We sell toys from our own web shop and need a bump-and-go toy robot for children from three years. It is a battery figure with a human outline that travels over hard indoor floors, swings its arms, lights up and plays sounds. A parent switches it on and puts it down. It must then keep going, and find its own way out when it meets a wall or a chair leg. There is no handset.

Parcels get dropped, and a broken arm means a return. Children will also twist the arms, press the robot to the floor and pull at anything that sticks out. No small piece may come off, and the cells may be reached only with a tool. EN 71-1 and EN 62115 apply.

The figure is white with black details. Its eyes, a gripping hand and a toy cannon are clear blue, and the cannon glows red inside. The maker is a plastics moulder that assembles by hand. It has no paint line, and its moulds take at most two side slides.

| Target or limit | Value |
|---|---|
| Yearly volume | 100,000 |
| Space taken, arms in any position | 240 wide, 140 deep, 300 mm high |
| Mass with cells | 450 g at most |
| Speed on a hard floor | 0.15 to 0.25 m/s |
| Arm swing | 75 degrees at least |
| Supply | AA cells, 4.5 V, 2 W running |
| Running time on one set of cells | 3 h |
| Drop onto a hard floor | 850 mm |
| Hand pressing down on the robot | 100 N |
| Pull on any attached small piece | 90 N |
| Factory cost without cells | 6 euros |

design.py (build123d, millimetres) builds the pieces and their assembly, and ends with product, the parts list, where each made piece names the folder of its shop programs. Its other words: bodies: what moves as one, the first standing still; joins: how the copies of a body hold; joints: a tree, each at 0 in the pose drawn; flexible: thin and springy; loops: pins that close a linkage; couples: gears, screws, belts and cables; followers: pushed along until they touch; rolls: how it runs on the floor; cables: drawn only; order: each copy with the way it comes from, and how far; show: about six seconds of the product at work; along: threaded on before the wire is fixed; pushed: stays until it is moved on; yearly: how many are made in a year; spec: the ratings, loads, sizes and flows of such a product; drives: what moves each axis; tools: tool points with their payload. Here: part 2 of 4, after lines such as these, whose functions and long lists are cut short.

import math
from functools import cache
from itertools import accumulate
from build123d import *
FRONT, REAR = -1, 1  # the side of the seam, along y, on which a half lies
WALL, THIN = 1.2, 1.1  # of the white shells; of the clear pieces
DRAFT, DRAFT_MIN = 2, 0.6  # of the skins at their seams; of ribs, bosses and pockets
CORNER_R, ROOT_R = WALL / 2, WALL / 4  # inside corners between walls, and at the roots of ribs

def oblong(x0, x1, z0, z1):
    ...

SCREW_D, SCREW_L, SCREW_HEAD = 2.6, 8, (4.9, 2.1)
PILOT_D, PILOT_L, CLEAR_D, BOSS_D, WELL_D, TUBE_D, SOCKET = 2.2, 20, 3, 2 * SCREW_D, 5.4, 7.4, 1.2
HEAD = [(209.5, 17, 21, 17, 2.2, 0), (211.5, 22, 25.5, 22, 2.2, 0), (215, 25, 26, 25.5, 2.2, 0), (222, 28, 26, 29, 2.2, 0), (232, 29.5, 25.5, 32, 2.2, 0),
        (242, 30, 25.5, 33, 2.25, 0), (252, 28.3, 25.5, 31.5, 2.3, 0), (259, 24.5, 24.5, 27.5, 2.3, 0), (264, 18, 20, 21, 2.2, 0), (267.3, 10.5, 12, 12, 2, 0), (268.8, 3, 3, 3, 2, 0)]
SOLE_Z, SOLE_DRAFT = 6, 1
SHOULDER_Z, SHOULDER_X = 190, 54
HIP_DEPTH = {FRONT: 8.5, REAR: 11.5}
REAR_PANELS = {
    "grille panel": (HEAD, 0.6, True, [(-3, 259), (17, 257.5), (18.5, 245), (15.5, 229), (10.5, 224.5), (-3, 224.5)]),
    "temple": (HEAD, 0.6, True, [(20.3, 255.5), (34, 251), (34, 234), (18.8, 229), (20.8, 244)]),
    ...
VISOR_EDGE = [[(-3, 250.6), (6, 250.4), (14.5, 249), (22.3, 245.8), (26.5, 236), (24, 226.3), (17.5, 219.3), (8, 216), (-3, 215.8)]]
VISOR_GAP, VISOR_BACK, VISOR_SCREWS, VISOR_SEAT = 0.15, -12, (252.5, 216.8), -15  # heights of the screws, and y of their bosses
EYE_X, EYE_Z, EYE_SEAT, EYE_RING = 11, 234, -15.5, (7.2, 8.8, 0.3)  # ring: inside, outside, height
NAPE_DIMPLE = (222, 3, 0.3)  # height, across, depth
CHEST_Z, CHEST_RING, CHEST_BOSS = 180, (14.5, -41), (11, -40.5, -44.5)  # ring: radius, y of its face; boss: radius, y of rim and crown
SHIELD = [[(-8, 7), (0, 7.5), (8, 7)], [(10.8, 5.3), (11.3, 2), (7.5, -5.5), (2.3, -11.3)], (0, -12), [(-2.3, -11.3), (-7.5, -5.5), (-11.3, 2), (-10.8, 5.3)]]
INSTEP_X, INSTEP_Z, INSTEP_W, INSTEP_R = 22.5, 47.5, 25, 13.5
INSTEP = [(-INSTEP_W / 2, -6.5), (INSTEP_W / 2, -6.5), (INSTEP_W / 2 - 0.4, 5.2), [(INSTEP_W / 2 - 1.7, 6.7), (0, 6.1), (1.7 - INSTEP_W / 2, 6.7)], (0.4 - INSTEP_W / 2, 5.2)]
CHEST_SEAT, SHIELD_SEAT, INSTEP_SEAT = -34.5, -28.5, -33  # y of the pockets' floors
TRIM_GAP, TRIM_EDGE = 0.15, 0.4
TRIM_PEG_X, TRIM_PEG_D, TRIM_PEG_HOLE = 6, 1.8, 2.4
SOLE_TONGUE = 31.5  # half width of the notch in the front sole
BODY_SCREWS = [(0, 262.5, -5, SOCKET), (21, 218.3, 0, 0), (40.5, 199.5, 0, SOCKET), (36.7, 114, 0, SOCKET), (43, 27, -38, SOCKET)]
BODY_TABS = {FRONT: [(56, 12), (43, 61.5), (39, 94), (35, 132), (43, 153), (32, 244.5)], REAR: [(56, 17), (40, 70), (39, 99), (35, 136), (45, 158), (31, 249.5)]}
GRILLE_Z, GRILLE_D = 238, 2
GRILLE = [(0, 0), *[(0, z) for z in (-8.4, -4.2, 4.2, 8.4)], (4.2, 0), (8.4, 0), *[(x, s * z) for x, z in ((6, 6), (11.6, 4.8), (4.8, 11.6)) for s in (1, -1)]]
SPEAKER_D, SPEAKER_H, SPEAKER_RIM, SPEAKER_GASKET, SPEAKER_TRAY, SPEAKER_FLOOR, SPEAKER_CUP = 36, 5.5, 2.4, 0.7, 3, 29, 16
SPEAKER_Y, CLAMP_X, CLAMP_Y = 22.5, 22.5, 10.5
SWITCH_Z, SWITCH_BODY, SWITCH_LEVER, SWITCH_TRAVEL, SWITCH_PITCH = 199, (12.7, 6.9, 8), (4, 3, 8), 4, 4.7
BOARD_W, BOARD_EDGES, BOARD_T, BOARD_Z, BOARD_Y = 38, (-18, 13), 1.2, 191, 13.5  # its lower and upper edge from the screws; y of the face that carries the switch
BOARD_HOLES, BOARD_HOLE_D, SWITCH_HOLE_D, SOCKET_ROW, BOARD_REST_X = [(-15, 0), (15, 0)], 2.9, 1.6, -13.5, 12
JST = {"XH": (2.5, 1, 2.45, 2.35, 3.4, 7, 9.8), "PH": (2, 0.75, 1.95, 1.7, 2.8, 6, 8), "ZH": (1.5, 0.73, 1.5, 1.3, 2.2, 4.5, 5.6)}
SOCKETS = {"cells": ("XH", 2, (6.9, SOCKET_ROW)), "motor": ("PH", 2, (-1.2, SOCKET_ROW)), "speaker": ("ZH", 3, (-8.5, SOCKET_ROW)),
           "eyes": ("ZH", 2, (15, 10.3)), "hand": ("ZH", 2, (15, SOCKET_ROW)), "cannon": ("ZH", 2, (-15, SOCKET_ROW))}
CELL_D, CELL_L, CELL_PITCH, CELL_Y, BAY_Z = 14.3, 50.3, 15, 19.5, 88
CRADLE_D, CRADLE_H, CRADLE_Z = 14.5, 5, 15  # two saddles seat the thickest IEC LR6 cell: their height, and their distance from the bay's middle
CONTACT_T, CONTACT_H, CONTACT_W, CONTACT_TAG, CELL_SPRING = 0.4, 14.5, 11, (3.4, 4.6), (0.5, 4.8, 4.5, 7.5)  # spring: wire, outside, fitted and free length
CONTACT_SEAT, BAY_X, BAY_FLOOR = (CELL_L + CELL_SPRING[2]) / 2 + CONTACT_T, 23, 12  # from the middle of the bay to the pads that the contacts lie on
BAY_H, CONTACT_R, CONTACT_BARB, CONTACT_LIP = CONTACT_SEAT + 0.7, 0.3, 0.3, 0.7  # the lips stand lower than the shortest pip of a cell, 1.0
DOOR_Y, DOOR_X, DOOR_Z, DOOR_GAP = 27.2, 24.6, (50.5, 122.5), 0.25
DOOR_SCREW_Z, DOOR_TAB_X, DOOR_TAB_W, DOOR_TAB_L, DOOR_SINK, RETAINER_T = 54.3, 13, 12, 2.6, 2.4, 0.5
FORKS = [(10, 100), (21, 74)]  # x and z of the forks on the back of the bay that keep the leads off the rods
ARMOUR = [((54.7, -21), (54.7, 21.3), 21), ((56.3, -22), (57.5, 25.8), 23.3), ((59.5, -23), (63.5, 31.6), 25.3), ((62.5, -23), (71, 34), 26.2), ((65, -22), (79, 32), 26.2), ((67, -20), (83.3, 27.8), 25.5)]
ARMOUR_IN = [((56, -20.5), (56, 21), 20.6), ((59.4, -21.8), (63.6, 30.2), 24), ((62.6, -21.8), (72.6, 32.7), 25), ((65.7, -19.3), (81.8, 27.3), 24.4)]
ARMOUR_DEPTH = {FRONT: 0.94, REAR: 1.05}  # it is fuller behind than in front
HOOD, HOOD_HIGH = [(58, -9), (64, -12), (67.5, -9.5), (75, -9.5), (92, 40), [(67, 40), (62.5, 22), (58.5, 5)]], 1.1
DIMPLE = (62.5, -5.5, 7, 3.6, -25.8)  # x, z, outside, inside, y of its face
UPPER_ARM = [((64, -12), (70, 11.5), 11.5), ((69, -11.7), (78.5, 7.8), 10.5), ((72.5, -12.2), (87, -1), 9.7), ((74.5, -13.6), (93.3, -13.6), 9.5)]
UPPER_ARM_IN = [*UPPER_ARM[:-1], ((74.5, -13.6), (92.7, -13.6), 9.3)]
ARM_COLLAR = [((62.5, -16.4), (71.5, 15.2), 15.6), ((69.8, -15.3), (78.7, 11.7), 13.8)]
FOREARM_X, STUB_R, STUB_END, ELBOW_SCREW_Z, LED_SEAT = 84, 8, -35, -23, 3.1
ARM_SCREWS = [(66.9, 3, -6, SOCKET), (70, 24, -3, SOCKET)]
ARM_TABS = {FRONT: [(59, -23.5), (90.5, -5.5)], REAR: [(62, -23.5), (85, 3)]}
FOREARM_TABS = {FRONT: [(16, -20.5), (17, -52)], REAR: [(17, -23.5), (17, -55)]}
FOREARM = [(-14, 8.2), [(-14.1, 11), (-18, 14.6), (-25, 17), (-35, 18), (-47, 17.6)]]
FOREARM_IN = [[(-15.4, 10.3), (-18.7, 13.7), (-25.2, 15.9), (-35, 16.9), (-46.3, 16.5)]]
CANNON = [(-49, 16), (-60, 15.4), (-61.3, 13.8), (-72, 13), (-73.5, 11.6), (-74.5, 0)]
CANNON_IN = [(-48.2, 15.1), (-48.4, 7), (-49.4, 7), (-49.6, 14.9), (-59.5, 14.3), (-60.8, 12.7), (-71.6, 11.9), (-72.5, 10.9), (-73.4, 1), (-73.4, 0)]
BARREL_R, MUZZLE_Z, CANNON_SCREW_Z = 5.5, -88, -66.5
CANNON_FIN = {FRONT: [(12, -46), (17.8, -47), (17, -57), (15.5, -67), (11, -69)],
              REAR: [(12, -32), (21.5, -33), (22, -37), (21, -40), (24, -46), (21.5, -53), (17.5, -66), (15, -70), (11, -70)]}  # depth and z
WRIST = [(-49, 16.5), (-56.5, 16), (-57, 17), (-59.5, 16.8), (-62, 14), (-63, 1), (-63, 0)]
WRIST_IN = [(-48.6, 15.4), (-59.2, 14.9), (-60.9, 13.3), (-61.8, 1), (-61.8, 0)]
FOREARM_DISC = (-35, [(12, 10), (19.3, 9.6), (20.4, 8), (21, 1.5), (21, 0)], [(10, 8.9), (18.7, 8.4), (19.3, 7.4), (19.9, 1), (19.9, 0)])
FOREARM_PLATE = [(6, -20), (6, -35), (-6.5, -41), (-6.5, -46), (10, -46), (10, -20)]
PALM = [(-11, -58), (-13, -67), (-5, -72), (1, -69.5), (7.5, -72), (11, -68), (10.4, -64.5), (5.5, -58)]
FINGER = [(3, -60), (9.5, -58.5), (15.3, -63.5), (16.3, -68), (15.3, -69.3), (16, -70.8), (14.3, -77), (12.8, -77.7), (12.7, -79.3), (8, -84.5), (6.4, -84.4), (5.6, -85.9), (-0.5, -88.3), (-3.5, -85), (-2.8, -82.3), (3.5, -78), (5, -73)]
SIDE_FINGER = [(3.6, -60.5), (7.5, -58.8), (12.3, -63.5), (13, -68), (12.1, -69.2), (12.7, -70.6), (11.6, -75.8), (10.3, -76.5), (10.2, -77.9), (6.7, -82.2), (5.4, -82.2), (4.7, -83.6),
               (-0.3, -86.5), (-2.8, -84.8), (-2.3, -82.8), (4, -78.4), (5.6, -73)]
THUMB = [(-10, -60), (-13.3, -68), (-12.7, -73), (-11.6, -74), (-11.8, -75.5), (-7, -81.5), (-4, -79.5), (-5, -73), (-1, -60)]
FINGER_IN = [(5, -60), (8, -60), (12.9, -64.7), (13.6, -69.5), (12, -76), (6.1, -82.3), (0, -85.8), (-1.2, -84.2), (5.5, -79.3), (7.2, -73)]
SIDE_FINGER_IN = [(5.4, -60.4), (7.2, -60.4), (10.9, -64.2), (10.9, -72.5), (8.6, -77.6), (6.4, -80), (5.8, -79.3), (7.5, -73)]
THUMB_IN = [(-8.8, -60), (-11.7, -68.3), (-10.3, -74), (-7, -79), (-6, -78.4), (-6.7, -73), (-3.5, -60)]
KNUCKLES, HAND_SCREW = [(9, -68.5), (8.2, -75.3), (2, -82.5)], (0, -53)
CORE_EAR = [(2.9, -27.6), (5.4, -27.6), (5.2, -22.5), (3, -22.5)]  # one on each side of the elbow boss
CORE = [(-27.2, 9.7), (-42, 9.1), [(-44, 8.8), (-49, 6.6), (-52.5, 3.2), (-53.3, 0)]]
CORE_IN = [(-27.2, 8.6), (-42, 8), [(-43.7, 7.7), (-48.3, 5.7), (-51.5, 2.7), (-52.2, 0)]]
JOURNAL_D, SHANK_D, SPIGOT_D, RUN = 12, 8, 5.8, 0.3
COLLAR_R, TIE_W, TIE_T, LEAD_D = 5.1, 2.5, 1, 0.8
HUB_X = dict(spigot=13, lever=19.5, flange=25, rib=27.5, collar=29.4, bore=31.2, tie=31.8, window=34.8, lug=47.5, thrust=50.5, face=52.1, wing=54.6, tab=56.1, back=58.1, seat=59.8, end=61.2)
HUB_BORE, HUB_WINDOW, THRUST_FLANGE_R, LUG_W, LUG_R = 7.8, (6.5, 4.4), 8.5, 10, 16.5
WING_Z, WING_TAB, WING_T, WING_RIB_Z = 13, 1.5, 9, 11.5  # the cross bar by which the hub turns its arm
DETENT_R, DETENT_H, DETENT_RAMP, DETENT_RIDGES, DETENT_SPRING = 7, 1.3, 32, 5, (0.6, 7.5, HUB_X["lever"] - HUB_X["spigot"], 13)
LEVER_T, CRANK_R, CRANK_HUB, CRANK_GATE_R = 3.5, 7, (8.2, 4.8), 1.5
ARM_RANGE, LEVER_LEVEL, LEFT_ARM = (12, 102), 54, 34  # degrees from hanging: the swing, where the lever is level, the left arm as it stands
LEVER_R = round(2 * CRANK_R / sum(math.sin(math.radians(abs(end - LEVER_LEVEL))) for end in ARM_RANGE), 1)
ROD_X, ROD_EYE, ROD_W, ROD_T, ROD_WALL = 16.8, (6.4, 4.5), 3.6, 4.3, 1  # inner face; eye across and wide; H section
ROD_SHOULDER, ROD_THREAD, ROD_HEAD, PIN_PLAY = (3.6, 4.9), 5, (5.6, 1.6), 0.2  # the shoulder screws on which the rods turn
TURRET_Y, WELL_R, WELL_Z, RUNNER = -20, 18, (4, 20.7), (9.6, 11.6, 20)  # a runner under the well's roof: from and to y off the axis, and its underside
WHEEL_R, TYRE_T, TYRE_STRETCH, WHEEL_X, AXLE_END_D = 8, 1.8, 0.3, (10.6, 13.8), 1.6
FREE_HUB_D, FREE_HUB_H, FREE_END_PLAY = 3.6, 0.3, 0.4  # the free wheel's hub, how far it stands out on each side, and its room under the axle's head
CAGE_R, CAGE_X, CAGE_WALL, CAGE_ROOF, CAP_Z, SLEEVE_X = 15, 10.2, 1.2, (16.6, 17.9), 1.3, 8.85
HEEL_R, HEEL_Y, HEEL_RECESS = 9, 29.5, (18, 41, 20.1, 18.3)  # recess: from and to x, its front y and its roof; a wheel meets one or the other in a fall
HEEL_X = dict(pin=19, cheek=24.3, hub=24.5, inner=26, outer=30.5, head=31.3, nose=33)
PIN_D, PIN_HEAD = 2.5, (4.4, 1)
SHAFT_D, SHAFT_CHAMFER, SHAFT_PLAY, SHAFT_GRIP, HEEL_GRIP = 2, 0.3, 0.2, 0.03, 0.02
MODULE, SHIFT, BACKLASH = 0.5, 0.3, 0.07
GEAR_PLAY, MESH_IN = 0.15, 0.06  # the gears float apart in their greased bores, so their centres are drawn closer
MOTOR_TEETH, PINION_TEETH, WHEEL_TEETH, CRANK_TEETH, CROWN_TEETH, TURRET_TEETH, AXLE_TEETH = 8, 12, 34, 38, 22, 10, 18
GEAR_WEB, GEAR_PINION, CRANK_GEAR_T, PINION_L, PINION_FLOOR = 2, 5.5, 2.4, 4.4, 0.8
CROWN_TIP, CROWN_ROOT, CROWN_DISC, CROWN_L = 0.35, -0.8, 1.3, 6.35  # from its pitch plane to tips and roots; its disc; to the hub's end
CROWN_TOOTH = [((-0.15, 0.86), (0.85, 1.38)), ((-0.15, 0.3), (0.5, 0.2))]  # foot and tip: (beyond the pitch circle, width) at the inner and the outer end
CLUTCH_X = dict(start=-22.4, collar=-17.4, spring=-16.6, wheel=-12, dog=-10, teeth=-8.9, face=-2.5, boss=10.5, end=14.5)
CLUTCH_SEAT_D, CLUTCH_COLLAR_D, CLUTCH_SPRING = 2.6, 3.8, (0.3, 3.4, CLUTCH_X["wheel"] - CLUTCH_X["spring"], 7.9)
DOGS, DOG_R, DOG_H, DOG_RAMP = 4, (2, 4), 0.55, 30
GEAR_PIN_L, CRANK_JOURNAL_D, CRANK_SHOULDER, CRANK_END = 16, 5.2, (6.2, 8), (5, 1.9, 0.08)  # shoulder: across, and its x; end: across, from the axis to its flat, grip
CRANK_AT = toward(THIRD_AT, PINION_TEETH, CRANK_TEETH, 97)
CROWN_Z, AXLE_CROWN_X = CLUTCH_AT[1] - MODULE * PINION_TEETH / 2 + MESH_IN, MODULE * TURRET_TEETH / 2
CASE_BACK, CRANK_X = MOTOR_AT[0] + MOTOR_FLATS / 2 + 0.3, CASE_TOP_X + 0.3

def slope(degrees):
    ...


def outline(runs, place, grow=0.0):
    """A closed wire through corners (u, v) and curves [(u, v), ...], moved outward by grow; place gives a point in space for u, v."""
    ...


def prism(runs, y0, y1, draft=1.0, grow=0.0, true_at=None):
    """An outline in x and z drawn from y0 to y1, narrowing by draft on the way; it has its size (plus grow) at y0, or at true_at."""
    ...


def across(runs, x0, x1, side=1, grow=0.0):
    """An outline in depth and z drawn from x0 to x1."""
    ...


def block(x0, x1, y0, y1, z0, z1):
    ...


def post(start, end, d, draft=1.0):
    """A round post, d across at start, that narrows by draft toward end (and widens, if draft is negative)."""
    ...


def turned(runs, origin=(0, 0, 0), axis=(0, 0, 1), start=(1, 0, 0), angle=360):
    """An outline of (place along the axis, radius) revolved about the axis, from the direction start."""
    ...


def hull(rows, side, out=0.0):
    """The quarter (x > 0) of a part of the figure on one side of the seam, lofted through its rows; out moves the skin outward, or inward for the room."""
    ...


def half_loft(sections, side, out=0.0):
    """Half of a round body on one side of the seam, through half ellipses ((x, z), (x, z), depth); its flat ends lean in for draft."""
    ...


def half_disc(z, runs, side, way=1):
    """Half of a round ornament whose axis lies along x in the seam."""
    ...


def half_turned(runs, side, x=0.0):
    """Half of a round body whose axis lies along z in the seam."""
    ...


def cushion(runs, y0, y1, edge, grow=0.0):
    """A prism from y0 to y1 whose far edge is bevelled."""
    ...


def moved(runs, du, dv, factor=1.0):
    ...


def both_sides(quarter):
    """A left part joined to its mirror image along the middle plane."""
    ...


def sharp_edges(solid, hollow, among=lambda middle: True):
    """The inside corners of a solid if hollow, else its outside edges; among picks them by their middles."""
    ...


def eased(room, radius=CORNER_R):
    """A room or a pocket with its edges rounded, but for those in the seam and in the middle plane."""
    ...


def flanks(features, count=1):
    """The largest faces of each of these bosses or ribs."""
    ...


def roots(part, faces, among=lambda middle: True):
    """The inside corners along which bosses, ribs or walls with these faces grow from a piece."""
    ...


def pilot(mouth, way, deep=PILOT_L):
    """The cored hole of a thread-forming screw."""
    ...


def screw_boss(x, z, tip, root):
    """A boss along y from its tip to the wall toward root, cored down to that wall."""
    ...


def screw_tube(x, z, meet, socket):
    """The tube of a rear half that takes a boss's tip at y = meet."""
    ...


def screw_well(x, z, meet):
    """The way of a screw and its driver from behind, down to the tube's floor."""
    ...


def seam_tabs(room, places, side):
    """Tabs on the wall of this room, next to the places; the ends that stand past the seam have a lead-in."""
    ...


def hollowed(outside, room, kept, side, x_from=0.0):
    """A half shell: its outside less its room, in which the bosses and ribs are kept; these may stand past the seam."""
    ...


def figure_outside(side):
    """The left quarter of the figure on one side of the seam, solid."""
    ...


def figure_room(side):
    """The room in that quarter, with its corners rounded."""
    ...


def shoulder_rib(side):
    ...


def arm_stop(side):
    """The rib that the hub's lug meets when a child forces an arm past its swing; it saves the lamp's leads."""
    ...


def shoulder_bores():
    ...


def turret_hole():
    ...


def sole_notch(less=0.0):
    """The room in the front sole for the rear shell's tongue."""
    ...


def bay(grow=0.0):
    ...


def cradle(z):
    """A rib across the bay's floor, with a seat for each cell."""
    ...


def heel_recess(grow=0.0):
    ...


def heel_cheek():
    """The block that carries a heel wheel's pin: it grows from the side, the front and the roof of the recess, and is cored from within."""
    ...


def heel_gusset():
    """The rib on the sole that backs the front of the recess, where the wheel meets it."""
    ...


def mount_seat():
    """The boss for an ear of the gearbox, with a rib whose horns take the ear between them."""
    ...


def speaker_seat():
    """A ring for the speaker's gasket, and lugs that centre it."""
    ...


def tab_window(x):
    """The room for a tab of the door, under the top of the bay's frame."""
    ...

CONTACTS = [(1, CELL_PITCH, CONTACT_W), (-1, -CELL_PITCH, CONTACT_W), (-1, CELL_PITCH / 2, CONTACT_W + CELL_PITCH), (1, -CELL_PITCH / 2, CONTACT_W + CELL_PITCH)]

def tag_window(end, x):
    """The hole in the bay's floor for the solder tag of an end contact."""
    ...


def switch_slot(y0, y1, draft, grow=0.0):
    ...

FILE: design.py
def make_rear_shell():
    left, (hip_x, hip_z, *_) = block(0, 70, -50, 50, 0, 280), BODY_SCREWS[3]
    door_seat, (dimple_z, dimple_d, dimple_deep) = DOOR_Y - DOOR_SINK - RETAINER_T, NAPE_DIMPLE
    with BuildPart() as outside:
        add(figure_outside(REAR))
        add(prism(oblong(-3, DOOR_X + 1.6, DOOR_Z[0] - 1.8, DOOR_Z[1] + DOOR_TAB_L + 2.1), 5, DOOR_Y + WALL, 1.5, true_at=DOOR_Y + WALL) & left)  # the bay's frame
    with BuildPart() as room:
        add(figure_room(REAR))
        add(eased(prism(oblong(-3, BAY_X + 0.5, DOOR_Z[0] - 0.4, DOOR_Z[1] + DOOR_TAB_L + 0.8), 5, DOOR_Y - WALL, 1.5, true_at=DOOR_Y) & left))
    stop, tubes, mount, bay_wall, recess_wall = arm_stop(REAR), [screw_tube(*screw) for screw in BODY_SCREWS], mount_seat(), bay(WALL), heel_recess(WALL)
    kept = [shoulder_rib(REAR), stop, *tubes, *speaker_seat(), bay_wall, recess_wall,
            screw_boss(CLAMP_X, GRILLE_Z, CLAMP_Y, 40), screw_boss(BOARD_HOLES[1][0], BOARD_Z + BOARD_HOLES[1][1], BOARD_Y, 40), *mount,
            prism(oblong(BOARD_REST_X - 0.45, BOARD_REST_X + 0.45, BOARD_Z + SOCKET_ROW - 2, BOARD_Z + SOCKET_ROW + 2), BOARD_Y, 40, -DRAFT_MIN),  # backs the board where plugs are pushed on
            *seam_tabs(room.part, BODY_TABS[REAR], REAR),
            post((0, door_seat - SCREW_L - 0.4, DOOR_SCREW_Z), (0, 30, DOOR_SCREW_Z), BOSS_D, -DRAFT_MIN),
            post((0, door_seat - WALL, DOOR_SCREW_Z), (0, 30, DOOR_SCREW_Z), TUBE_D + 0.4 + 2 * WALL, -DRAFT_MIN),
            *(prism(oblong(x + way * LEAD_D, x + way * (LEAD_D + 0.9), z - 2, z + 2), BAY_FLOOR - WALL - 3, BAY_FLOOR - 0.5, -DRAFT_MIN) for x, z in FORKS for way in (1, -1)),
            prism(oblong(hip_x + 2.9, hip_x + 6, hip_z - 2.8, hip_z + 2.8), 0, 40, -DRAFT_MIN),  # ties the hip's tube to the wall
            prism(oblong(-3, SOLE_TONGUE, SOLE_Z, SOLE_Z + WALL), 0, TURRET_Y, DRAFT_MIN) & sole_notch(0.3)]
    grille = [post((x, SPEAKER_Y + 1, GRILLE_Z + z), (x, 40, GRILLE_Z + z), GRILLE_D, 0) for x, z in GRILLE]
    dimple = post((0, 20, dimple_z), (0, 35, dimple_z), dimple_d, -3) - hull(HEAD, REAR, REAR_PANELS["nape"][1] - dimple_deep)
    # Door rebate, the seat and pilot of the door's screw, and the window for its tab
    door = [prism(oblong(-3, DOOR_X, *DOOR_Z), DOOR_Y, 35, -3, DOOR_GAP), post((0, door_seat, DOOR_SCREW_Z), (0, DOOR_Y + 0.1, DOOR_SCREW_Z), TUBE_D + 0.4, -3),
            pilot((0, door_seat, DOOR_SCREW_Z), (0, -1, 0), SCREW_L - 0.6), tab_window(DOOR_TAB_X)]
    (cheek, cores), gusset = heel_cheek(), heel_gusset()
    cell_rib = prism(oblong(CELL_PITCH / 2 - 0.5, CELL_PITCH / 2 + 0.5, BAY_Z - 20, BAY_Z + 20), BAY_FLOOR + 3, BAY_FLOOR - 0.5, -1)
    with BuildPart() as shell:
        add(hollowed(outside.part, room.part, kept, REAR))
        add([*(screw_well(x, z, meet) for x, z, meet, _ in BODY_SCREWS), *shoulder_bores(), turret_hole(), heel_recess(), bay(), *grille, switch_slot(20, 35, -1), dimple, *door], mode=Mode.SUBTRACT)
        # A rib between the cells, the heel's gusset, and the cheek for the heel wheel's pin, which stops on the floor of its hole
        add([cell_rib, gusset, cheek])
        add([*cores, bearing((HEEL_Y, HEEL_R), HEEL_X["cheek"] + 0.1, HEEL_X["pin"], PIN_D - HEEL_GRIP, 0.35)], mode=Mode.SUBTRACT)
        # The roots of tubes and mount, then of ribs, recess, bay, forks and cheek
        fillet(roots(shell.part, flanks([*tubes[1:3], mount[0]])), CORNER_R)
        fillet([*roots(shell.part, [*flanks([stop, cell_rib, gusset], 2), *recess_wall.faces()]),
                *roots(shell.part, flanks(tubes[3:4]), lambda p: p.Y > HIP_DEPTH[REAR] - WALL - 0.1),
                *roots(shell.part, bay_wall.faces(), lambda p: p.X > BAY_X + WALL or p.Y < BAY_FLOOR),
                *roots(shell.part, cheek.faces(), lambda p: p.X > HEEL_X["cheek"] - 0.1)], ROOT_R)
    # A pad and a pair of lips for each contact
    slot = CONTACT_T + 0.05
    lip = [(1.4, 0.05), (-slot, 0.05), (-slot, -1), (-slot - CONTACT_LIP, -1), (-slot - CONTACT_LIP, 2.9), (1.4, 2.9)]
    pads = [prism(oblong(x - wide / 2 + 2, x + wide / 2 - 2, BAY_Z + end * CONTACT_SEAT, BAY_Z + end * (BAY_H + 0.7)), BAY_FLOOR - 0.5, CELL_Y + 3, DRAFT_MIN, true_at=BAY_FLOOR) for end, x, wide in CONTACTS]
    lips = [prism([(x + way * (wide / 2 + v), BAY_Z + end * (CONTACT_SEAT + u)) for u, v in lip], BAY_FLOOR - 0.5, BAY_FLOOR + 5, DRAFT_MIN) for end, x, wide in CONTACTS for way in (1, -1)]
    with BuildPart() as whole:
        add(both_sides(shell.part.solid()))
        add([*pads, *lips, cradle(BAY_Z - CRADLE_Z), cradle(BAY_Z + CRADLE_Z)])
        add([tag_window(end, x) for end, x, _ in CONTACTS[:2]], mode=Mode.SUBTRACT)
    return whole.part


def make_visor():
    outer, inner = (hull(HEAD, FRONT, -WALL - VISOR_GAP - t) for t in (0, THIN))
    ring_in, ring_out, ring_high = EYE_RING
    with BuildPart() as visor:
        add(prism(VISOR_EDGE, -30, VISOR_BACK, 1, true_at=-18))
        add(inner, mode=Mode.SUBTRACT)
        add([post((0, VISOR_SEAT + WALL, z), (0, -30, z), BOSS_D + 2.3, -DRAFT_MIN) for z in VISOR_SCREWS])  # cups over the shell's bosses
        add(post((EYE_X, EYE_SEAT, EYE_Z), (EYE_X, -30, EYE_Z), 5.2, -1))
        add(outer, mode=Mode.INTERSECT)
        ring = post((EYE_X, -18, EYE_Z), (EYE_X, -28, EYE_Z), ring_out + 0.2, 1) - post((EYE_X, -17, EYE_Z), (EYE_X, -29, EYE_Z), ring_in - 0.2, -1)
        add((ring & hull(HEAD, FRONT, ring_high - WALL - VISOR_GAP)) - inner)
        add([post((0, VISOR_SEAT, z), (0, -30, z), BOSS_D + 0.3, -DRAFT_MIN) for z in VISOR_SCREWS], mode=Mode.SUBTRACT)
        add([post((0, VISOR_SEAT - 1, z), (0, VISOR_SEAT + 3, z), CLEAR_D, 0) for z in VISOR_SCREWS], mode=Mode.SUBTRACT)
        add(post((EYE_X, EYE_SEAT + 1, EYE_Z), (EYE_X, EYE_SEAT - 4.4, EYE_Z), 3.2, DRAFT_MIN), mode=Mode.SUBTRACT)  # takes a 3 mm LED, set in hot-melt
    with BuildPart() as whole:
        add(both_sides(visor.part.solid()))
    return whole.part


def trim_shell(outside, hollow):
    """A trim, cored from behind round its screw boss and its two pegs."""
    peg = lambda x: post((x, WALL - 0.2, 0), (x, -18, 0), TRIM_PEG_D, -DRAFT_MIN) + post((x, WALL - 0.2, 0), (x, WALL, 0), TRIM_PEG_D, 45)
    posts = [screw_boss(0, 0, 0, -18), peg(-TRIM_PEG_X), peg(TRIM_PEG_X)]
    with BuildPart() as trim:
        add(hollowed(outside, eased(hollow), posts, FRONT, -40))
        fillet(roots(trim.part, flanks(posts)), ROOT_R)
    return trim.part


def trim_rim(runs):
    return prism(runs, -TRIM_EDGE, 0, 45)


def make_chest_boss():
    r, rim, crown = CHEST_BOSS[0], CHEST_BOSS[1] - CHEST_SEAT, CHEST_BOSS[2] - CHEST_SEAT
    dome = turned([(0, 0), (0, r - TRIM_EDGE), (-TRIM_EDGE, r), (rim, r - 0.1), (rim - 0.8, r - 0.7), [(rim - 0.8, r - 1.8), (crown + 1, r / 2), (crown + 0.05, 1), (crown, 0)]], axis=(0, 1, 0))
    hollow = turned([(1, 0), (1, r - 1.4), [(rim + 0.6, r - 1.6), (crown + 2.4, r / 2 - 0.5), (crown + WALL, 0)]], axis=(0, 1, 0))
    return trim_shell(dome, hollow)


def make_pelvis_shield():
    with BuildPart() as outside:
        add([cushion(SHIELD, -TRIM_EDGE, -8.3, 0.6), trim_rim(SHIELD)])
        # A raised three-sided point inside the rim
        add(Solid.make_loft([outline(moved(SHIELD, 0, 0, f), lambda x, z: (x, y, z)) for y, f in ((-8, 0.72), (-9, 0.66), (-10, 0.2))], ruled=True))
    with BuildPart() as shield:
        add(trim_shell(outside.part, prism(SHIELD, 1, -7, DRAFT, -WALL)))
        add(pilot((0, 0, 0), (0, -1, 0), 8), mode=Mode.SUBTRACT)
    return shield.part


def make_instep_trim():
    def roll(less):
        """The waisted roll, with rounded ends, that gives the trim its nose."""
        half, r = INSTEP_W / 2 + 0.4 - less, INSTEP_R - less
        nose = [(half, r - 2.2), (half - 0.8, r - 0.5), (half - 2.6, r + 0.3), (half - 6, r + 0.1)]
        return turned([(-half, 0), [*((-x, v) for x, v in nose), (0, r - 0.2), *nose[::-1]], (half, 0)], (0, 0, INSTEP[0][1] - 0.5), (1, 0, 0), (0, 0, -1))

    outside, hollow = (prism(INSTEP, -TRIM_EDGE, -16, DRAFT_MIN) + trim_rim(INSTEP)) & roll(0), prism(INSTEP, 1, -16, DRAFT_MIN, -THIN) & roll(THIN)
    return trim_shell(outside, hollow)


def make_battery_door():
    low, high = (z - BAY_Z for z in DOOR_Z)
    screw = DOOR_SCREW_Z - BAY_Z
    with BuildPart() as door:
        add(prism(oblong(-DOOR_X, DOOR_X, low, high), 0, WALL, 3))
        add(post((0, 0, screw), (0, -DOOR_SINK, screw), TUBE_D, 3))
        for x in (-DOOR_TAB_X, DOOR_TAB_X):
            add(across([(0, high - 3.5), (0, high + DOOR_TAB_L), (-1.3, high + DOOR_TAB_L), (-1.5, high - 0.5)], x - DOOR_TAB_W / 2, x + DOOR_TAB_W / 2))
        add([prism(oblong(x - 0.5, x + 0.5, -24, 24), 0, -4.2) for x in (-CELL_PITCH / 2, CELL_PITCH / 2)])  # ribs between the cells keep it shut in a fall
        fillet(sharp_edges(door.part, True, lambda p: p.Z < high - 4), ROOT_R)
        add(screw_well(0, screw, -DOOR_SINK), mode=Mode.SUBTRACT)
        add([block(-8, 8, WALL - 0.3, WALL + 1, low + z, low + z + 1.2) for z in (11, 14, 17)], mode=Mode.SUBTRACT)  # finger grip
    return door.part


def make_speaker_clamp():
    r, high = SPEAKER_D / 2, SPEAKER_Y - SPEAKER_GASKET - 0.5 - CLAMP_Y
    with BuildPart() as clamp:
        with BuildSketch(Plane.XY.offset(-WALL)):
            SlotCenterToCenter(2 * CLAMP_X, 6.6)
        extrude(amount=WALL, taper=2)
        add(post((0, 0, -WALL), (0, 0, high), 2 * r + 0.3))
        add(post((0, 0, -WALL), (0, 0, high), 2 * r - 2.6, -1), mode=Mode.SUBTRACT)
        with Locations((-CLAMP_X, 0), (CLAMP_X, 0)):
            Hole(CLEAR_D / 2)
    return clamp.part


def contact_corners(wide, tag=None):
    """A contact for a slot so wide, with a barb on each edge that bites into it."""
    edge = wide / 2 - 0.1
    half = [*([(tag[0] / 2, -tag[1]), (tag[0] / 2, 0)] if tag else []), (edge, 0), (edge, 1), (wide / 2 + CONTACT_BARB, 3.2), (edge, 3.5), (edge, CONTACT_H)]
    return half + [(-x, y) for x, y in half[::-1]]


def contact_plate(corners):
    with BuildPart() as contact:
        with BuildSketch() as blank:
            Polygon(*corners, align=None)
            fillet(blank.vertices(), CONTACT_R)
        extrude(amount=CONTACT_T)
    return contact.part


def make_end_contact():
    return contact_plate(contact_corners(CONTACT_W, CONTACT_TAG))


def make_bridge_contact():
    return contact_plate(contact_corners(CONTACT_W + CELL_PITCH))


def socket_pins(name):
    """Where the pins of a socket stand on the board, from the first on."""
    series, poles, (x, y) = SOCKETS[name]
    return [(x + (k - (poles - 1) / 2) * JST[series][0], y) for k in range(poles)]


def make_board():
    low, high = BOARD_EDGES
    with BuildPart() as board:
        with BuildSketch():
            with Locations((0, (low + high) / 2)):
                Rectangle(BOARD_W, high - low)
            with Locations(*BOARD_HOLES):
                Circle(BOARD_HOLE_D / 2, mode=Mode.SUBTRACT)
            with Locations((0, SWITCH_Z - BOARD_Z)), GridLocations(SWITCH_PITCH, 1, 3, 1):
                Circle(SWITCH_HOLE_D / 2, mode=Mode.SUBTRACT)
            for name, (series, *_) in SOCKETS.items():
                with Locations(*socket_pins(name)):
                    Circle(JST[series][1] / 2, mode=Mode.SUBTRACT)
        extrude(amount=BOARD_T)
    return board.part


# ================================================================ Arms

def wing_slot(side, x0):
    """The room in an arm's wall and ribs for the hub's cross bar."""
    return prism(oblong(x0, HUB_X["back"] + 0.05, -WING_Z - 0.05, WING_Z + 0.05), 0, side * (WING_T / 2 + 0.05), DRAFT)


@cache
def upper_arm_half(side):
    """A half of the left upper arm with its shoulder armour."""
    dimple_x, dimple_z, dimple_d, dimple_in, dimple_y = DIMPLE
    armour, armour_in = ([(low, high, depth * ARMOUR_DEPTH[side]) for low, high, depth in sections] for sections in (ARMOUR, ARMOUR_IN))
    stub = [(UPPER_ARM[-1][0][1] + 2, 0), (UPPER_ARM[-1][0][1] + 2, STUB_R - 1), (UPPER_ARM[-1][0][1] + 0.5, STUB_R), (STUB_END + 1, STUB_R - 0.2), (STUB_END + 0.4, STUB_R - 1), (STUB_END, 0)]
    inside = STUB_R - WALL - 0.2
    seat = [(3.9, inside), (3.7, 1.6), (2.7, 1.6), (2.55, inside), (1.5, inside), (1.35, LED_SEAT / 2), (-1, LED_SEAT / 2), (-1, 0)]
    bore = [(-10, 0), (-11, STUB_R - 3), (-14, STUB_R - WALL), *((STUB_END + z, r) for z, r in seat)]
    with BuildPart() as outside:
        add(half_loft(armour, side))
        add(half_loft(armour, side, HOOD_HIGH) & prism(HOOD, -side, side * 35, 1, true_at=side * 20) & half_space_of(ARMOUR[-1], side))
        if side == FRONT:
            add(post((dimple_x, -20, dimple_z), (dimple_x, dimple_y, dimple_z), dimple_d + 0.6, 3))
            add(post((dimple_x, dimple_y + 1, dimple_z), (dimple_x, -35, dimple_z), dimple_in, -10), mode=Mode.SUBTRACT)
        add(half_loft(ARM_COLLAR, side))
        add(half_loft(UPPER_ARM, side))
        add(half_turned(stub, side, FOREARM_X))
    inboard = block(SHOULDER_X, HUB_X["seat"], 0, side * 35, -WING_RIB_Z, WING_RIB_Z)  # the hood is hollow only beyond the rib that carries the hub's end
    with BuildPart() as room:
        add(half_loft(armour_in, side))
        add(eased(half_loft(armour_in, side, HOOD_HIGH) & prism(HOOD, -side, side * 35, 1, -WALL, true_at=side * 20) & half_space_of(ARMOUR_IN[-1], side)) - inboard)
        add(eased(half_loft(ARM_COLLAR, side, -WALL)))
        add(half_loft(UPPER_ARM_IN, side, -WALL))
        add(eased(half_turned(bore, side, FOREARM_X), ROOT_R))
        if side == FRONT:
            add(post((dimple_x, -15, dimple_z), (dimple_x, dimple_y + 1 + THIN, dimple_z), dimple_d - 1.6, 3))
    box = lambda less, draft: prism(oblong(SHOULDER_X + less, HUB_X["seat"] + 0.9 - less, less - WING_RIB_Z - 0.45, WING_RIB_Z + 0.45 - less), side * 0.05, side * 30, draft)
    within = box(0.9, DRAFT_MIN)
    posts = [screw_boss(x, z, meet, -35) if side == FRONT else screw_tube(x, z, meet, socket) for x, z, meet, socket in ARM_SCREWS]
    kept = [box(0, -DRAFT_MIN) - within.fillet(CORNER_R, within.edges().sort_by(SortBy.LENGTH)[-4:]), *seam_tabs(room.part, ARM_TABS[side], side), *posts]
    with BuildPart() as half:
        add(hollowed(outside.part, room.part, kept, side, 40))
        # The corners at both ends of the armour and at the elbow, and the roots of the posts
        corners = sharp_edges(half.part, True, lambda p: side * p.Y > WALL)
        fillet([min(corners, key=lambda edge: edge.distance_to((x, 0, z))) for x, z in (ARMOUR_IN[0][0], ARMOUR_IN[-1][0], (FOREARM_X + STUB_R - 0.5, UPPER_ARM_IN[-1][1][1] + WALL))], CORNER_R)
        fillet(roots(half.part, flanks(posts)), ROOT_R)
        add([post((SHOULDER_X - 1, 0, 0), (HUB_X["end"] + 0.3, 0, 0), JOURNAL_D + 0.1, 0), wing_slot(side, SHOULDER_X - 1)], mode=Mode.SUBTRACT)
        add(post((FOREARM_X, 0, ELBOW_SCREW_Z), (FOREARM_X, side * 12, ELBOW_SCREW_Z), (BOSS_D if side == FRONT else TUBE_D) + 0.3, -1), mode=Mode.SUBTRACT)  # for the forearm's boss and tube
        if side == REAR:
            add([screw_well(x, z, meet) for x, z, meet, _ in ARM_SCREWS], mode=Mode.SUBTRACT)
    return half.part


def half_space_of(section, side):
    """All that lies inboard of the armour's outer face, less a little."""
    (x0, z0), (x1, z1), _ = section
    return prism([(40, -40), (x0 + (x1 - x0) * (-40 - z0) / (z1 - z0), -40), (x0 + (x1 - x0) * (50 - z0) / (z1 - z0), 50), (40, 50)], -side, side * 40, DRAFT, -0.6)


def make_left_upper_arm_front():
    return upper_arm_half(FRONT)


def make_left_upper_arm_rear():
    return upper_arm_half(REAR)


def make_right_upper_arm_front():
    with BuildPart() as half:
        add(upper_arm_half(FRONT).mirror(Plane.YZ))
    return half.part


def make_right_upper_arm_rear():
    with BuildPart() as half:
        add(upper_arm_half(REAR).mirror(Plane.YZ))
    return half.part


def forearm_body(side, nose, nose_in):
    """Outside and room of half a forearm, with the discs on its sides and the plate on its front."""
    disc_z, disc, disc_in = FOREARM_DISC
    top, neck_r = FOREARM[0]
    with BuildPart() as outside:
        add(half_turned([(top + 0.5, 0), *FOREARM, *nose], side))
        add([half_disc(disc_z, disc, side, way) for way in (1, -1)])
        if side == FRONT:
            add(half_turned([(top, 0), [(z, r + 0.8) for z, r in FOREARM[1]], (FOREARM[1][-1][0], 0)], side) & prism(FOREARM_PLATE, -8, -25, 1))
    with BuildPart() as room:
        add(half_turned([(top + 2, 0), (top + 2, neck_r), (top - THIN, neck_r), *FOREARM_IN, *nose_in], side))
        add([half_disc(disc_z, disc_in, side, way) for way in (1, -1)])
    return outside.part, eased(room.part)


def forearm_half(outside, room, side, screw):
    screws = [(0, ELBOW_SCREW_Z, 0, SOCKET), (*screw, 0, SOCKET)]
    posts = [screw_boss(x, z, meet, -25) if side == FRONT else screw_tube(x, z, meet, socket) for x, z, meet, socket in screws]
    tabs = seam_tabs(room, [(way * x, z) for x, z in FOREARM_TABS[side] for way in (1, -1)], side)
    with BuildPart() as half:
        add(hollowed(outside, room, posts + tabs, side, -40))
        fillet(roots(half.part, flanks(posts)), CORNER_R)
        if side == REAR:
            add([screw_well(x, z, meet) for x, z, meet, _ in screws], mode=Mode.SUBTRACT)
    return half.part


def barrels(side, r, top, bottom):
    """Half of the four barrels: one on each side of the axis in the seam, and one standing out from it."""
    with BuildPart() as cluster:
        with BuildSketch(Plane.XY.offset(bottom)):
            with Locations((BARREL_R, 0), (-BARREL_R, 0), (0, side * BARREL_R)):
                Circle(r - 0.1)
            Polygon(*[(-r, 0), (r, 0), (r - 0.1, side * BARREL_R), (0.1 - r, side * BARREL_R)][::side], align=None)
            Rectangle(40, 20, align=(Align.CENTER, Align.MIN if side == REAR else Align.MAX), mode=Mode.INTERSECT)
        extrude(amount=top - bottom, dir=(0, 0, 1))
    return cluster.part


def barrel_bores(side):
    root = CANNON[-1][0]
    return barrels(side, BARREL_R - THIN, root, MUZZLE_Z - 2) & prism(oblong(-20, 20, MUZZLE_Z - 5, root - 0.1), 0, side * 20, 3)


def cannon_half(side):
    outside, room = forearm_body(side, CANNON, CANNON_IN)
    root = CANNON[-1][0]
    outside += barrels(side, BARREL_R, root + 2, MUZZLE_Z) & prism(oblong(-20, 20, MUZZLE_Z, 0), 0, side * 20, 3)
    room += barrel_bores(side)
    outside += across(CANNON_FIN[side], -2, 2, side) & prism(oblong(-1, 1, -80, -20), side * 10, side * 26, 1.5)
    with BuildPart() as half:
        add(forearm_half(outside, room, side, (0, CANNON_SCREW_Z)))
        fillet(sharp_edges(half.part, True, lambda p: root - 1 < p.Z < root), CORNER_R)  # at the bottom of the barrels
    return half.part


def make_cannon_front():
    return cannon_half(FRONT)


def make_cannon_rear():
    return cannon_half(REAR)

def hand_half(side):
    outside, room = forearm_body(side, WRIST, WRIST_IN)
    with BuildPart() as hand:
        add(outside)
        add(cushion(PALM, 0, side * 11.5, 1.5))
        add(cushion(THUMB, 0, side * 7, 1))
        add(cushion(FINGER, 0, side * 6.8, 0.5, 0.2))  # the middle finger
        add(cushion(SIDE_FINGER, side * 5, side * 12.2, 0.6))  # and the outer one
        add([post((x, side * 11.8, z), (x, side * 12.8, z), 2.8, 12) for x, z in KNUCKLES])
    with BuildPart() as hollow:
        add(room)
        add(cushion(PALM, 0, side * 10.3, 1.2, -1.2))
        add([prism(FINGER_IN, 0, side * 5.6, 1), prism(SIDE_FINGER_IN, 0, side * 10.8, 1)])
        add(prism(THUMB_IN, 0, side * 5.8, 1))
    return forearm_half(hand.part, hollow.part, side, HAND_SCREW)


def make_hand_front():
    return hand_half(FRONT)


def make_hand_rear():
    return hand_half(REAR)


def make_cannon_core():
    with BuildPart() as core:
        add(turned([(CORE[0][0], 0), *CORE]))
        add(turned([(CORE[0][0], 0), *CORE_IN]), mode=Mode.SUBTRACT)
        (rim, outer), inner = CORE[0], CORE_IN[0][1]
        collar = turned([(rim, inner + 0.05), (rim, outer - 0.05), (rim + 6, outer - 0.15), (rim + 6, inner + 0.15)])
        add([collar & prism([(way * x, z) for x, z in CORE_EAR], 0, -12, 0) for way in (1, -1)])
    return core.part


def ridges(count, r0, r1, high, ramp, first=0.0):
    """Radial ridges that stand on z = 0, evenly spaced, with flanks that rise at the angle ramp."""
    foot = 0.15 + (high + 0.1) / slope(ramp)
    ridge = across([(-foot, -0.1), (foot, -0.1), (0.15, high), (-0.15, high)], r0, r1)
    return [ridge.rotate(Axis.Z, first + 360 * k / count) for k in range(count)]


def hub_bore(beyond=0.0):
    """The way of the lamp's leads through the hub."""
    return post((HUB_X["end"] + beyond, 0, 0), (HUB_X["bore"], 0, 0), HUB_BORE + 2 * beyond * slope(DRAFT_MIN), DRAFT_MIN)


def make_arm_hub():
    x, journal, shank, flange, tip = HUB_X, JOURNAL_D / 2, SHANK_D / 2, DETENT_R, WING_Z + WING_TAB
    wing = [(x["wing"], WING_Z), (x["tab"], WING_Z), (x["tab"], tip), (x["back"], tip)]  # its tabs hook behind the arm's wall
    on_flange = Plane((x["flange"] + 0.1, 0, 0), (0, 1, 0), (-1, 0, 0))
    with BuildPart() as hub:
        add(turned([(x["spigot"], 0), (x["spigot"], SPIGOT_D / 2 - 0.45), (x["spigot"] + 0.3, SPIGOT_D / 2 - 0.11), (x["flange"], SPIGOT_D / 2), (x["flange"] + 0.15, flange), (x["rib"] - 0.5, flange), (x["rib"] - 0.25, shank),
                    (x["collar"] - 0.3, shank), (x["collar"] - 0.1, COLLAR_R), (x["lug"] - 3, COLLAR_R), (x["lug"] - 0.5, journal),
                    (x["thrust"] - 0.2, journal), (x["thrust"], THRUST_FLANGE_R), (x["face"], THRUST_FLANGE_R), (x["face"] + 0.15, journal),  # takes a pull on the arm
                    (x["end"] - 0.4, journal), (x["end"] - 0.1, journal - 0.3), (x["end"], 0)], axis=(1, 0, 0), start=(0, 0, 1)))
        add([cushion([*wing, *((u, -v) for u, v in wing[::-1])], 0, y, 0.4) for y in (-WING_T / 2, WING_T / 2)])
        add(prism(oblong(x["lug"], x["thrust"] + 0.3, -LUG_W / 2, LUG_W / 2), 0, -LUG_R, DRAFT_MIN))  # meets the stops
        add([on_flange * (ridge & post((0, 0, -1), (0, 0, 2), 2 * flange - 0.4, 1)) for ridge in ridges(DETENT_RIDGES, SPIGOT_D / 2 - 0.6, flange, DETENT_H, DETENT_RAMP)])
        add(hub_bore(1), mode=Mode.SUBTRACT)
        add(prism(oblong(x["window"], x["window"] + HUB_WINDOW[0], -HUB_WINDOW[1] / 2, HUB_WINDOW[1] / 2), 2, COLLAR_R + 1, -3), mode=Mode.SUBTRACT)  # a lamp passes through it
        add(pilot((x["spigot"], 0, 0), (1, 0, 0), x["collar"] + 0.6 - x["spigot"]), mode=Mode.SUBTRACT)
    return hub.part


def make_shoulder_lever():
    """Its grooves meet in crests, so that a forced arm has nowhere to rest but in one of them."""
    back = HUB_X["lever"] - HUB_X["flange"] + LEVER_T
    with BuildPart() as lever:
        with BuildSketch():
            with Locations((LEVER_R / 2, 0)):
                SlotCenterToCenter(LEVER_R, BOSS_D + 0.2)
        extrude(amount=LEVER_T - DETENT_H - 0.1, taper=1)
        add(post((0, 0, 0), (0, 0, LEVER_T), 2 * DETENT_R))
        add(post((0, 0, 0), (0, 0, back), DETENT_SPRING[1] + 0.7))  # steadies it on the hub, and seats the spring
        add(post((LEVER_R, 0, 0), (LEVER_R, 0, ROD_THREAD + 0.3), BOSS_D, DRAFT_MIN))
        add([bore(PILOT_D - 0.1, 0, ROD_THREAD + 0.3).moved(Pos(LEVER_R, 0)), bore(SPIGOT_D + GEAR_PLAY, back, LEVER_T)], mode=Mode.SUBTRACT)
        for groove in ridges(2 * DETENT_RIDGES, 0, DETENT_R + 0.1, DETENT_H + 0.02, DETENT_RAMP, LEVER_LEVEL):
            add(Plane((0, 0, LEVER_T + 0.1), (1, 0, 0), (0, 0, -1)) * (groove & post((0, 0, -1), (0, 0, 2), 2 * DETENT_R + 0.1, 0)), mode=Mode.SUBTRACT)
    return lever.part


def lever_pin(lift):
    """Where a lever's pin stands (y, z) when the lever is lifted by so many degrees from level."""
    return -LEVER_R * math.cos(math.radians(lift)), SHOULDER_Z + LEVER_R * math.sin(math.radians(lift))


def crank_pin(turn):
    return CRANK_AT[0] + CRANK_R * math.cos(math.radians(turn)), CRANK_AT[1] + CRANK_R * math.sin(math.radians(turn))


def solve(gap, low, high):
    for _ in range(50):
        middle = (low + high) / 2
        low, high = (middle, high) if gap(middle) * gap(low) > 0 else (low, middle)
    return low


ROD_L = round(math.dist(CRANK_AT, lever_pin(ARM_RANGE[1] - LEVER_LEVEL)) - CRANK_R, 1)
CRANK_TURN = solve(lambda turn: math.dist(crank_pin(turn), lever_pin(LEFT_ARM - LEVER_LEVEL)) - ROD_L, -90, 90)
RIGHT_ARM = LEVER_LEVEL + solve(lambda lift: math.dist(crank_pin(CRANK_TURN + 180), lever_pin(lift)) - ROD_L, -60, 60)


def make_push_rod():
    eye_d, eye_w = ROD_EYE
    with BuildPart() as rod:
        with BuildSketch():
            Rectangle(ROD_L, ROD_W, align=(Align.MIN, Align.CENTER))
        extrude(amount=ROD_T / 2, both=True, taper=1)
        for way in (1, -1):
            with BuildSketch(Plane.XY.offset(way * ROD_WALL / 2)):
                with Locations((ROD_L / 2, 0)):
                    SlotOverall(ROD_L - eye_d - 1, ROD_W - 2 * ROD_WALL)
            extrude(amount=way * ROD_T, taper=-1, mode=Mode.SUBTRACT)
        with BuildSketch():
            with Locations((0, 0), (ROD_L, 0)):
                Circle(eye_d / 2)
        extrude(amount=eye_w / 2, both=True, taper=2)
        with Locations((0, 0), (ROD_L, 0)):
            add(bore(ROD_SHOULDER[0] + PIN_PLAY, -eye_w / 2, eye_w / 2), mode=Mode.SUBTRACT)
    return rod.part


def flatted(z0, z1, less=0.0):
    """An end of the crank gear's shaft along z, with its flat toward +x."""
    d, flat, _ = CRANK_END
    way = math.copysign(0.4, z1 - z0)
    end = turned([(z0, 0), (z0, (d - less) / 2), (z1 - way, (d - less) / 2), (z1, (d - less) / 2 - 0.4), (z1, 0)])
    return end - block(flat - less / 2, d, -d, d, z0 - way, z1 + way)


def make_crank():
    (hub_d, hub_l), reach = CRANK_HUB, ROD_X - PIN_PLAY - CRANK_X
    with BuildPart() as crank:
        with BuildSketch():
            with Locations((CRANK_R / 2, 0)):
                SlotCenterToCenter(CRANK_R, BOSS_D + 0.4)
        extrude(amount=2.2, taper=1)
        add([post((0, 0, 0), (0, 0, hub_l), hub_d), post((CRANK_R, 0, 0), (CRANK_R, 0, reach), BOSS_D, DRAFT_MIN)])
        add(bore(PILOT_D - 0.1, 0, reach).moved(Pos(CRANK_R, 0)), mode=Mode.SUBTRACT)
        add([flatted(0, hub_l - 1, CRANK_END[2]), post((0, 0, 0), (0, 0, 0.8), CRANK_END[0] + 0.6, 45)], mode=Mode.SUBTRACT)  # the shaft stops on its floor
        with Locations((-CRANK_GATE_R, 0, hub_l)):
            Hole(0.9, 2)  # lets the air out, and takes the scar of the shaft's gate
    return crank.part


# ================================================================ Gears, shafts and wheels

def gear_face(teeth):
    """Involute teeth of 20 degrees, the first along x; pinions are shifted out and wheels in."""
    pitch, shift = MODULE * teeth / 2, SHIFT if teeth < 17 else -SHIFT
    base, root, tip = pitch * math.cos(math.radians(20)), pitch + MODULE * (shift - (1.25 if teeth == MOTOR_TEETH else 1.35)), pitch + MODULE * (shift + (0.8 if teeth < 17 else 1))
    involute = lambda r: math.tan(math.acos(min(base / r, 1))) - math.acos(min(base / r, 1))
    half = lambda r: (MODULE * (math.pi / 2 + 2 * shift * slope(20)) - BACKLASH) / (2 * pitch) + involute(pitch) - involute(r)
    radii = [max(base, root), (max(base, root) + tip) / 2, tip]
    edges = []
    for k in range(teeth):
        at = lambda r, way, tooth=k: Vector(r, 0).rotate(Axis.Z, 360 * tooth / teeth + way * math.degrees(half(r)))
        edges += [Edge.make_three_point_arc(*(at(r, way) for r in radii)) for way in (-1, 1)]
        edges += [Edge.make_line(at(tip, -1), at(tip, 1)), Edge.make_line(at(root, 1), at(root, -1, k + 1))]
        if root < base:
            edges += [Edge.make_line(at(root, way), at(base, way)) for way in (-1, 1)]
    return Face(Wire(edges))


def bore(d, z0, z1):
    """A bore along z with a lead-in at each mouth."""
    return turned([(z0, 0), (z0, d / 2 + 0.15), (z0 + 0.3, d / 2), (z1 - 0.3, d / 2), (z1, d / 2 + 0.15), (z1, 0)])


def blind_bore(d, mouth, floor):
    """A bore along z with a lead-in, on whose floor a shaft stops."""
    return turned([(mouth, 0), (mouth, d / 2 + 0.15), (mouth + math.copysign(0.3, floor - mouth), d / 2), (floor, d / 2), (floor, 0)])


def pressed_pinion(teeth):
    """Its closed end, at z = 0, ties the hub together and takes the gate, so that the hub has no weld line."""
    with BuildPart() as pinion:
        extrude(gear_face(teeth), PINION_L, dir=(0, 0, 1))
        add(blind_bore(SHAFT_D - SHAFT_GRIP, PINION_L, PINION_FLOOR), mode=Mode.SUBTRACT)
    return pinion.part


def make_motor_pinion():
    return pressed_pinion(MOTOR_TEETH)


def make_turret_pinion():
    return pressed_pinion(TURRET_TEETH)


def make_reduction_gear():
    with BuildPart() as gear:
        extrude(gear_face(WHEEL_TEETH), GEAR_WEB, dir=(0, 0, 1))
        extrude(gear_face(PINION_TEETH), GEAR_WEB + GEAR_PINION, dir=(0, 0, 1))
        add(bore(SHAFT_D + GEAR_PLAY, 0, GEAR_WEB + GEAR_PINION), mode=Mode.SUBTRACT)
    return gear.part


def make_clutch_gear():
    """The sliding half of the clutch: the light tooth force at its large radius hardly drags on it."""
    thick = CLUTCH_X["dog"] - CLUTCH_X["wheel"]
    with BuildPart() as gear:
        extrude(gear_face(WHEEL_TEETH), thick, dir=(0, 0, 1))
        add([Plane((0, 0, thick), (1, 0, 0), (0, 0, -1)) * groove for groove in ridges(DOGS, DOG_R[0] - 0.2, DOG_R[1] + 0.2, DOG_H + 0.02, DOG_RAMP)], mode=Mode.SUBTRACT)
        Hole((CLUTCH_SEAT_D + GEAR_PLAY) / 2)
    return gear.part


def make_clutch_pinion():
    flange, long = (CLUTCH_X[end] - CLUTCH_X["dog"] for end in ("teeth", "face"))
    with BuildPart() as pinion:
        extrude(gear_face(PINION_TEETH), long, dir=(0, 0, 1))
        Cylinder(DOG_R[1] + 0.3, flange, align=(Align.CENTER, Align.CENTER, Align.MIN))
        add([Plane((0, 0, 0), (1, 0, 0), (0, 0, -1)) * dog for dog in ridges(DOGS, *DOG_R, DOG_H, DOG_RAMP)])
        add(blind_bore(SHAFT_D - SHAFT_GRIP, 0, long), mode=Mode.SUBTRACT)
    return pinion.part


def make_crank_gear():
    """Gear and hollow shaft in one; the flats on its ends set the cranks half a turn apart."""
    (body_d, shoulder), journal, end = CRANK_SHOULDER, CRANK_JOURNAL_D / 2, CRANK_X + CRANK_HUB[1] - 1
    with BuildPart() as gear:
        extrude(gear_face(CRANK_TEETH).moved(Pos(0, 0, -CRANK_GEAR_T / 2)), CRANK_GEAR_T, dir=(0, 0, 1))
        for way in (1, -1):
            add(turned([(0, 0), (0, body_d / 2 + 0.08), (shoulder, body_d / 2), (shoulder, journal + 0.02), (CRANK_X, journal - 0.02), (CRANK_X, 0)], axis=(0, 0, way)))
            add(flatted(CRANK_X, end).rotate(Axis.Y, 90 - 90 * way))
            add(post((0, 0, way * end), (0, 0, way * 0.6), PILOT_D, DRAFT_MIN), mode=Mode.SUBTRACT)
    return gear.part


def crown(teeth, long):
    """A crown gear whose pitch plane is z = 0 and whose teeth point up; its hub reaches so far down."""
    pitch, back = MODULE * teeth / 2, CROWN_ROOT - CROWN_DISC
    section = lambda z, inner, outer: Wire.make_polygon([(pitch + r, way * w / 2, z) for way, (r, w) in ((-1, inner), (-1, outer), (1, outer), (1, inner))])
    tooth = Solid.make_loft([section(z, *ends) for z, ends in zip((CROWN_ROOT - 0.05, CROWN_TIP), CROWN_TOOTH)], ruled=True)
    with BuildPart() as gear:
        add(turned([(CROWN_ROOT, 0), (CROWN_ROOT, pitch + 0.95), (back, pitch + 0.95), (back, 2.1), (-long, 2), (-long, 0)]))
        with PolarLocations(0, teeth):
            add(tooth)
    return gear.part


def make_crown_gear():
    with BuildPart() as gear:
        add(crown(CROWN_TEETH, CROWN_L))
        add(blind_bore(SHAFT_D - SHAFT_GRIP, -CROWN_L, PINION_Z + PINION_FLOOR + TURRET_SHAFT_L - CROWN_Z), mode=Mode.SUBTRACT)
    return gear.part


def make_axle_crown():
    """Its hub and its sleeve lie between the walls of the cage, and so hold the mesh against a side load either way."""
    hub, sleeve = SLEEVE_X - AXLE_CROWN_X, SLEEVE_X + AXLE_CROWN_X
    with BuildPart() as gear:
        add(crown(AXLE_TEETH, hub))
        add(post((0, 0, CROWN_ROOT), (0, 0, sleeve), 4.3, DRAFT_MIN))
        add([blind_bore(SHAFT_D - SHAFT_GRIP, -hub, CROWN_ROOT), post((0, 0, CROWN_ROOT), (0, 0, sleeve), SHAFT_D + GEAR_PLAY, -DRAFT_MIN)], mode=Mode.SUBTRACT)
    return gear.part


def shaft_outline(steps):
    """The outline (z, radius) of a shaft of steps (diameter, from z, to z), with its ends chamfered."""
    (low, r0), *middle, (high, r1) = [(z, d / 2) for d, *ends in steps for z in ends]
    return [(low, 0), (low, r0 - SHAFT_CHAMFER), (low + SHAFT_CHAMFER, r0), *middle, (high - SHAFT_CHAMFER, r1), (high, r1 - SHAFT_CHAMFER), (high, 0)]


def shaft(steps):
    with BuildPart() as rod:
        add(turned(shaft_outline(steps)))
    return rod.part


PINION_Z, TURRET_SHAFT_L = WHEEL_R + 2.7, 19
AXLE_HEAD_X, HEEL_HEAD_X = WHEEL_X[1] + FREE_HUB_H + FREE_END_PLAY, HEEL_X["head"] + PIN_PLAY
AXLE_STEPS = [(AXLE_END_D, -WHEEL_X[1], -WHEEL_X[0]), (SHAFT_D, -WHEEL_X[0], AXLE_HEAD_X), (3.6, AXLE_HEAD_X, AXLE_HEAD_X + 0.8)]
TURRET_STEPS = [(SHAFT_D, 0, TURRET_SHAFT_L)]
CLUTCH_STEPS = [(d, CLUTCH_X[a], CLUTCH_X[b]) for d, a, b in ((SHAFT_D, "start", "collar"), (CLUTCH_COLLAR_D, "collar", "spring"), (CLUTCH_SEAT_D, "spring", "dog"), (SHAFT_D, "dog", "end"))]
HEEL_STEPS = [(PIN_D, HEEL_X["pin"], HEEL_HEAD_X), (PIN_HEAD[0], HEEL_HEAD_X, HEEL_HEAD_X + PIN_HEAD[1])]


def make_drive_axle():
    return shaft(AXLE_STEPS)


def make_turret_shaft():
    return shaft(TURRET_STEPS)


def make_clutch_shaft():
    return shaft(CLUTCH_STEPS)


def make_heel_pin():
    return shaft(HEEL_STEPS)


def coil(wire, outside, fitted, free):  # a spring is drawn as the tube that its coils fill
    with BuildPart() as spring:
        with BuildSketch():
            Circle(outside / 2)
            Circle(outside / 2 - wire, mode=Mode.SUBTRACT)
        extrude(amount=fitted)
    return spring.part


def make_detent_spring():
    return coil(*DETENT_SPRING)


def make_clutch_spring():
    return coil(*CLUTCH_SPRING)


def make_cell_spring():
    return coil(*CELL_SPRING)


def small_wheel(hole, hub=0.0):
    """A wheel with a crowned seat, over which its tyre is stretched; its hub stands so far out on each side."""
    wide, r = WHEEL_X[1] - WHEEL_X[0], WHEEL_R - TYRE_T
    with BuildPart() as wheel:
        add(turned([(0, 0), (0, r - 0.3), (wide / 2, r), (wide, r - 0.3), (wide, 0)]))
        add([turned([(z, 2.2), (z, r - 1.4), (z + way * 0.8, r - 1.6), (z + way * 0.8, 2.4)]) for z, way in ((0, 1), (wide, -1))], mode=Mode.SUBTRACT)
        if hub:
            add([post((0, 0, z + way * hub), (0, 0, z), FREE_HUB_D, -DRAFT) for z, way in ((0, -1), (wide, 1))])
        add(bore(hole, -hub, wide + hub), mode=Mode.SUBTRACT)
    return wheel.part


def make_drive_wheel():
    return small_wheel(AXLE_END_D - SHAFT_GRIP)


def make_free_wheel():
    """Its greased hub takes the side load while the turret swivels at a wall, and keeps rim and tyre off the cage."""
    return small_wheel(SHAFT_D + GEAR_PLAY, FREE_HUB_H)


def make_tyre():
    wide, r = WHEEL_X[1] - WHEEL_X[0], WHEEL_R - TYRE_T - TYRE_STRETCH
    with BuildPart() as tyre:
        add(turned([(wide, r - 0.3), (wide / 2, r), (0, r - 0.3), [(0, WHEEL_R - 0.8), (wide / 2, WHEEL_R), (wide, WHEEL_R - 0.8)]]))
    return tyre.part


def make_heel_wheel():
    """A disc with a hub toward its cheek, and a cone outside in which the pin's head lies."""
    hub, inner, outer, head, nose = (HEEL_X[name] for name in ("hub", "inner", "outer", "head", "nose"))
    with BuildPart() as wheel:
        add(turned([(hub, 0), (hub, 2.4), (inner, 2.5), (inner, HEEL_R - 0.9), (inner + 0.7, HEEL_R - 0.15), ((inner + outer) / 2, HEEL_R), (outer - 0.7, HEEL_R - 0.15), (outer, HEEL_R - 0.9),
                    (outer, 5.3), (nose, 3.3), (nose, 0)]))
        add(turned([(inner, 2.6), (inner, HEEL_R - 1.4), (outer - 1.4, HEEL_R - 1.6), (outer - 1.4, 2.8)]), mode=Mode.SUBTRACT)
        add([bore(PIN_D + PIN_PLAY, hub, head), post((0, 0, head), (0, 0, nose), PIN_HEAD[0] + 0.4, -2)], mode=Mode.SUBTRACT)
    return wheel.part


def cage_plan(less=0.0):
    with BuildSketch(Plane.XY.offset(WHEEL_R)) as plan:
        Circle(CAGE_R - less)
        Rectangle(2 * (CAGE_X - less), 2 * CAGE_R, mode=Mode.INTERSECT)
    return plan.sketch


def axle_seat():
    return post((-CAGE_R, 0, WHEEL_R), (CAGE_R, 0, WHEEL_R), SHAFT_D + GEAR_PLAY, 0)
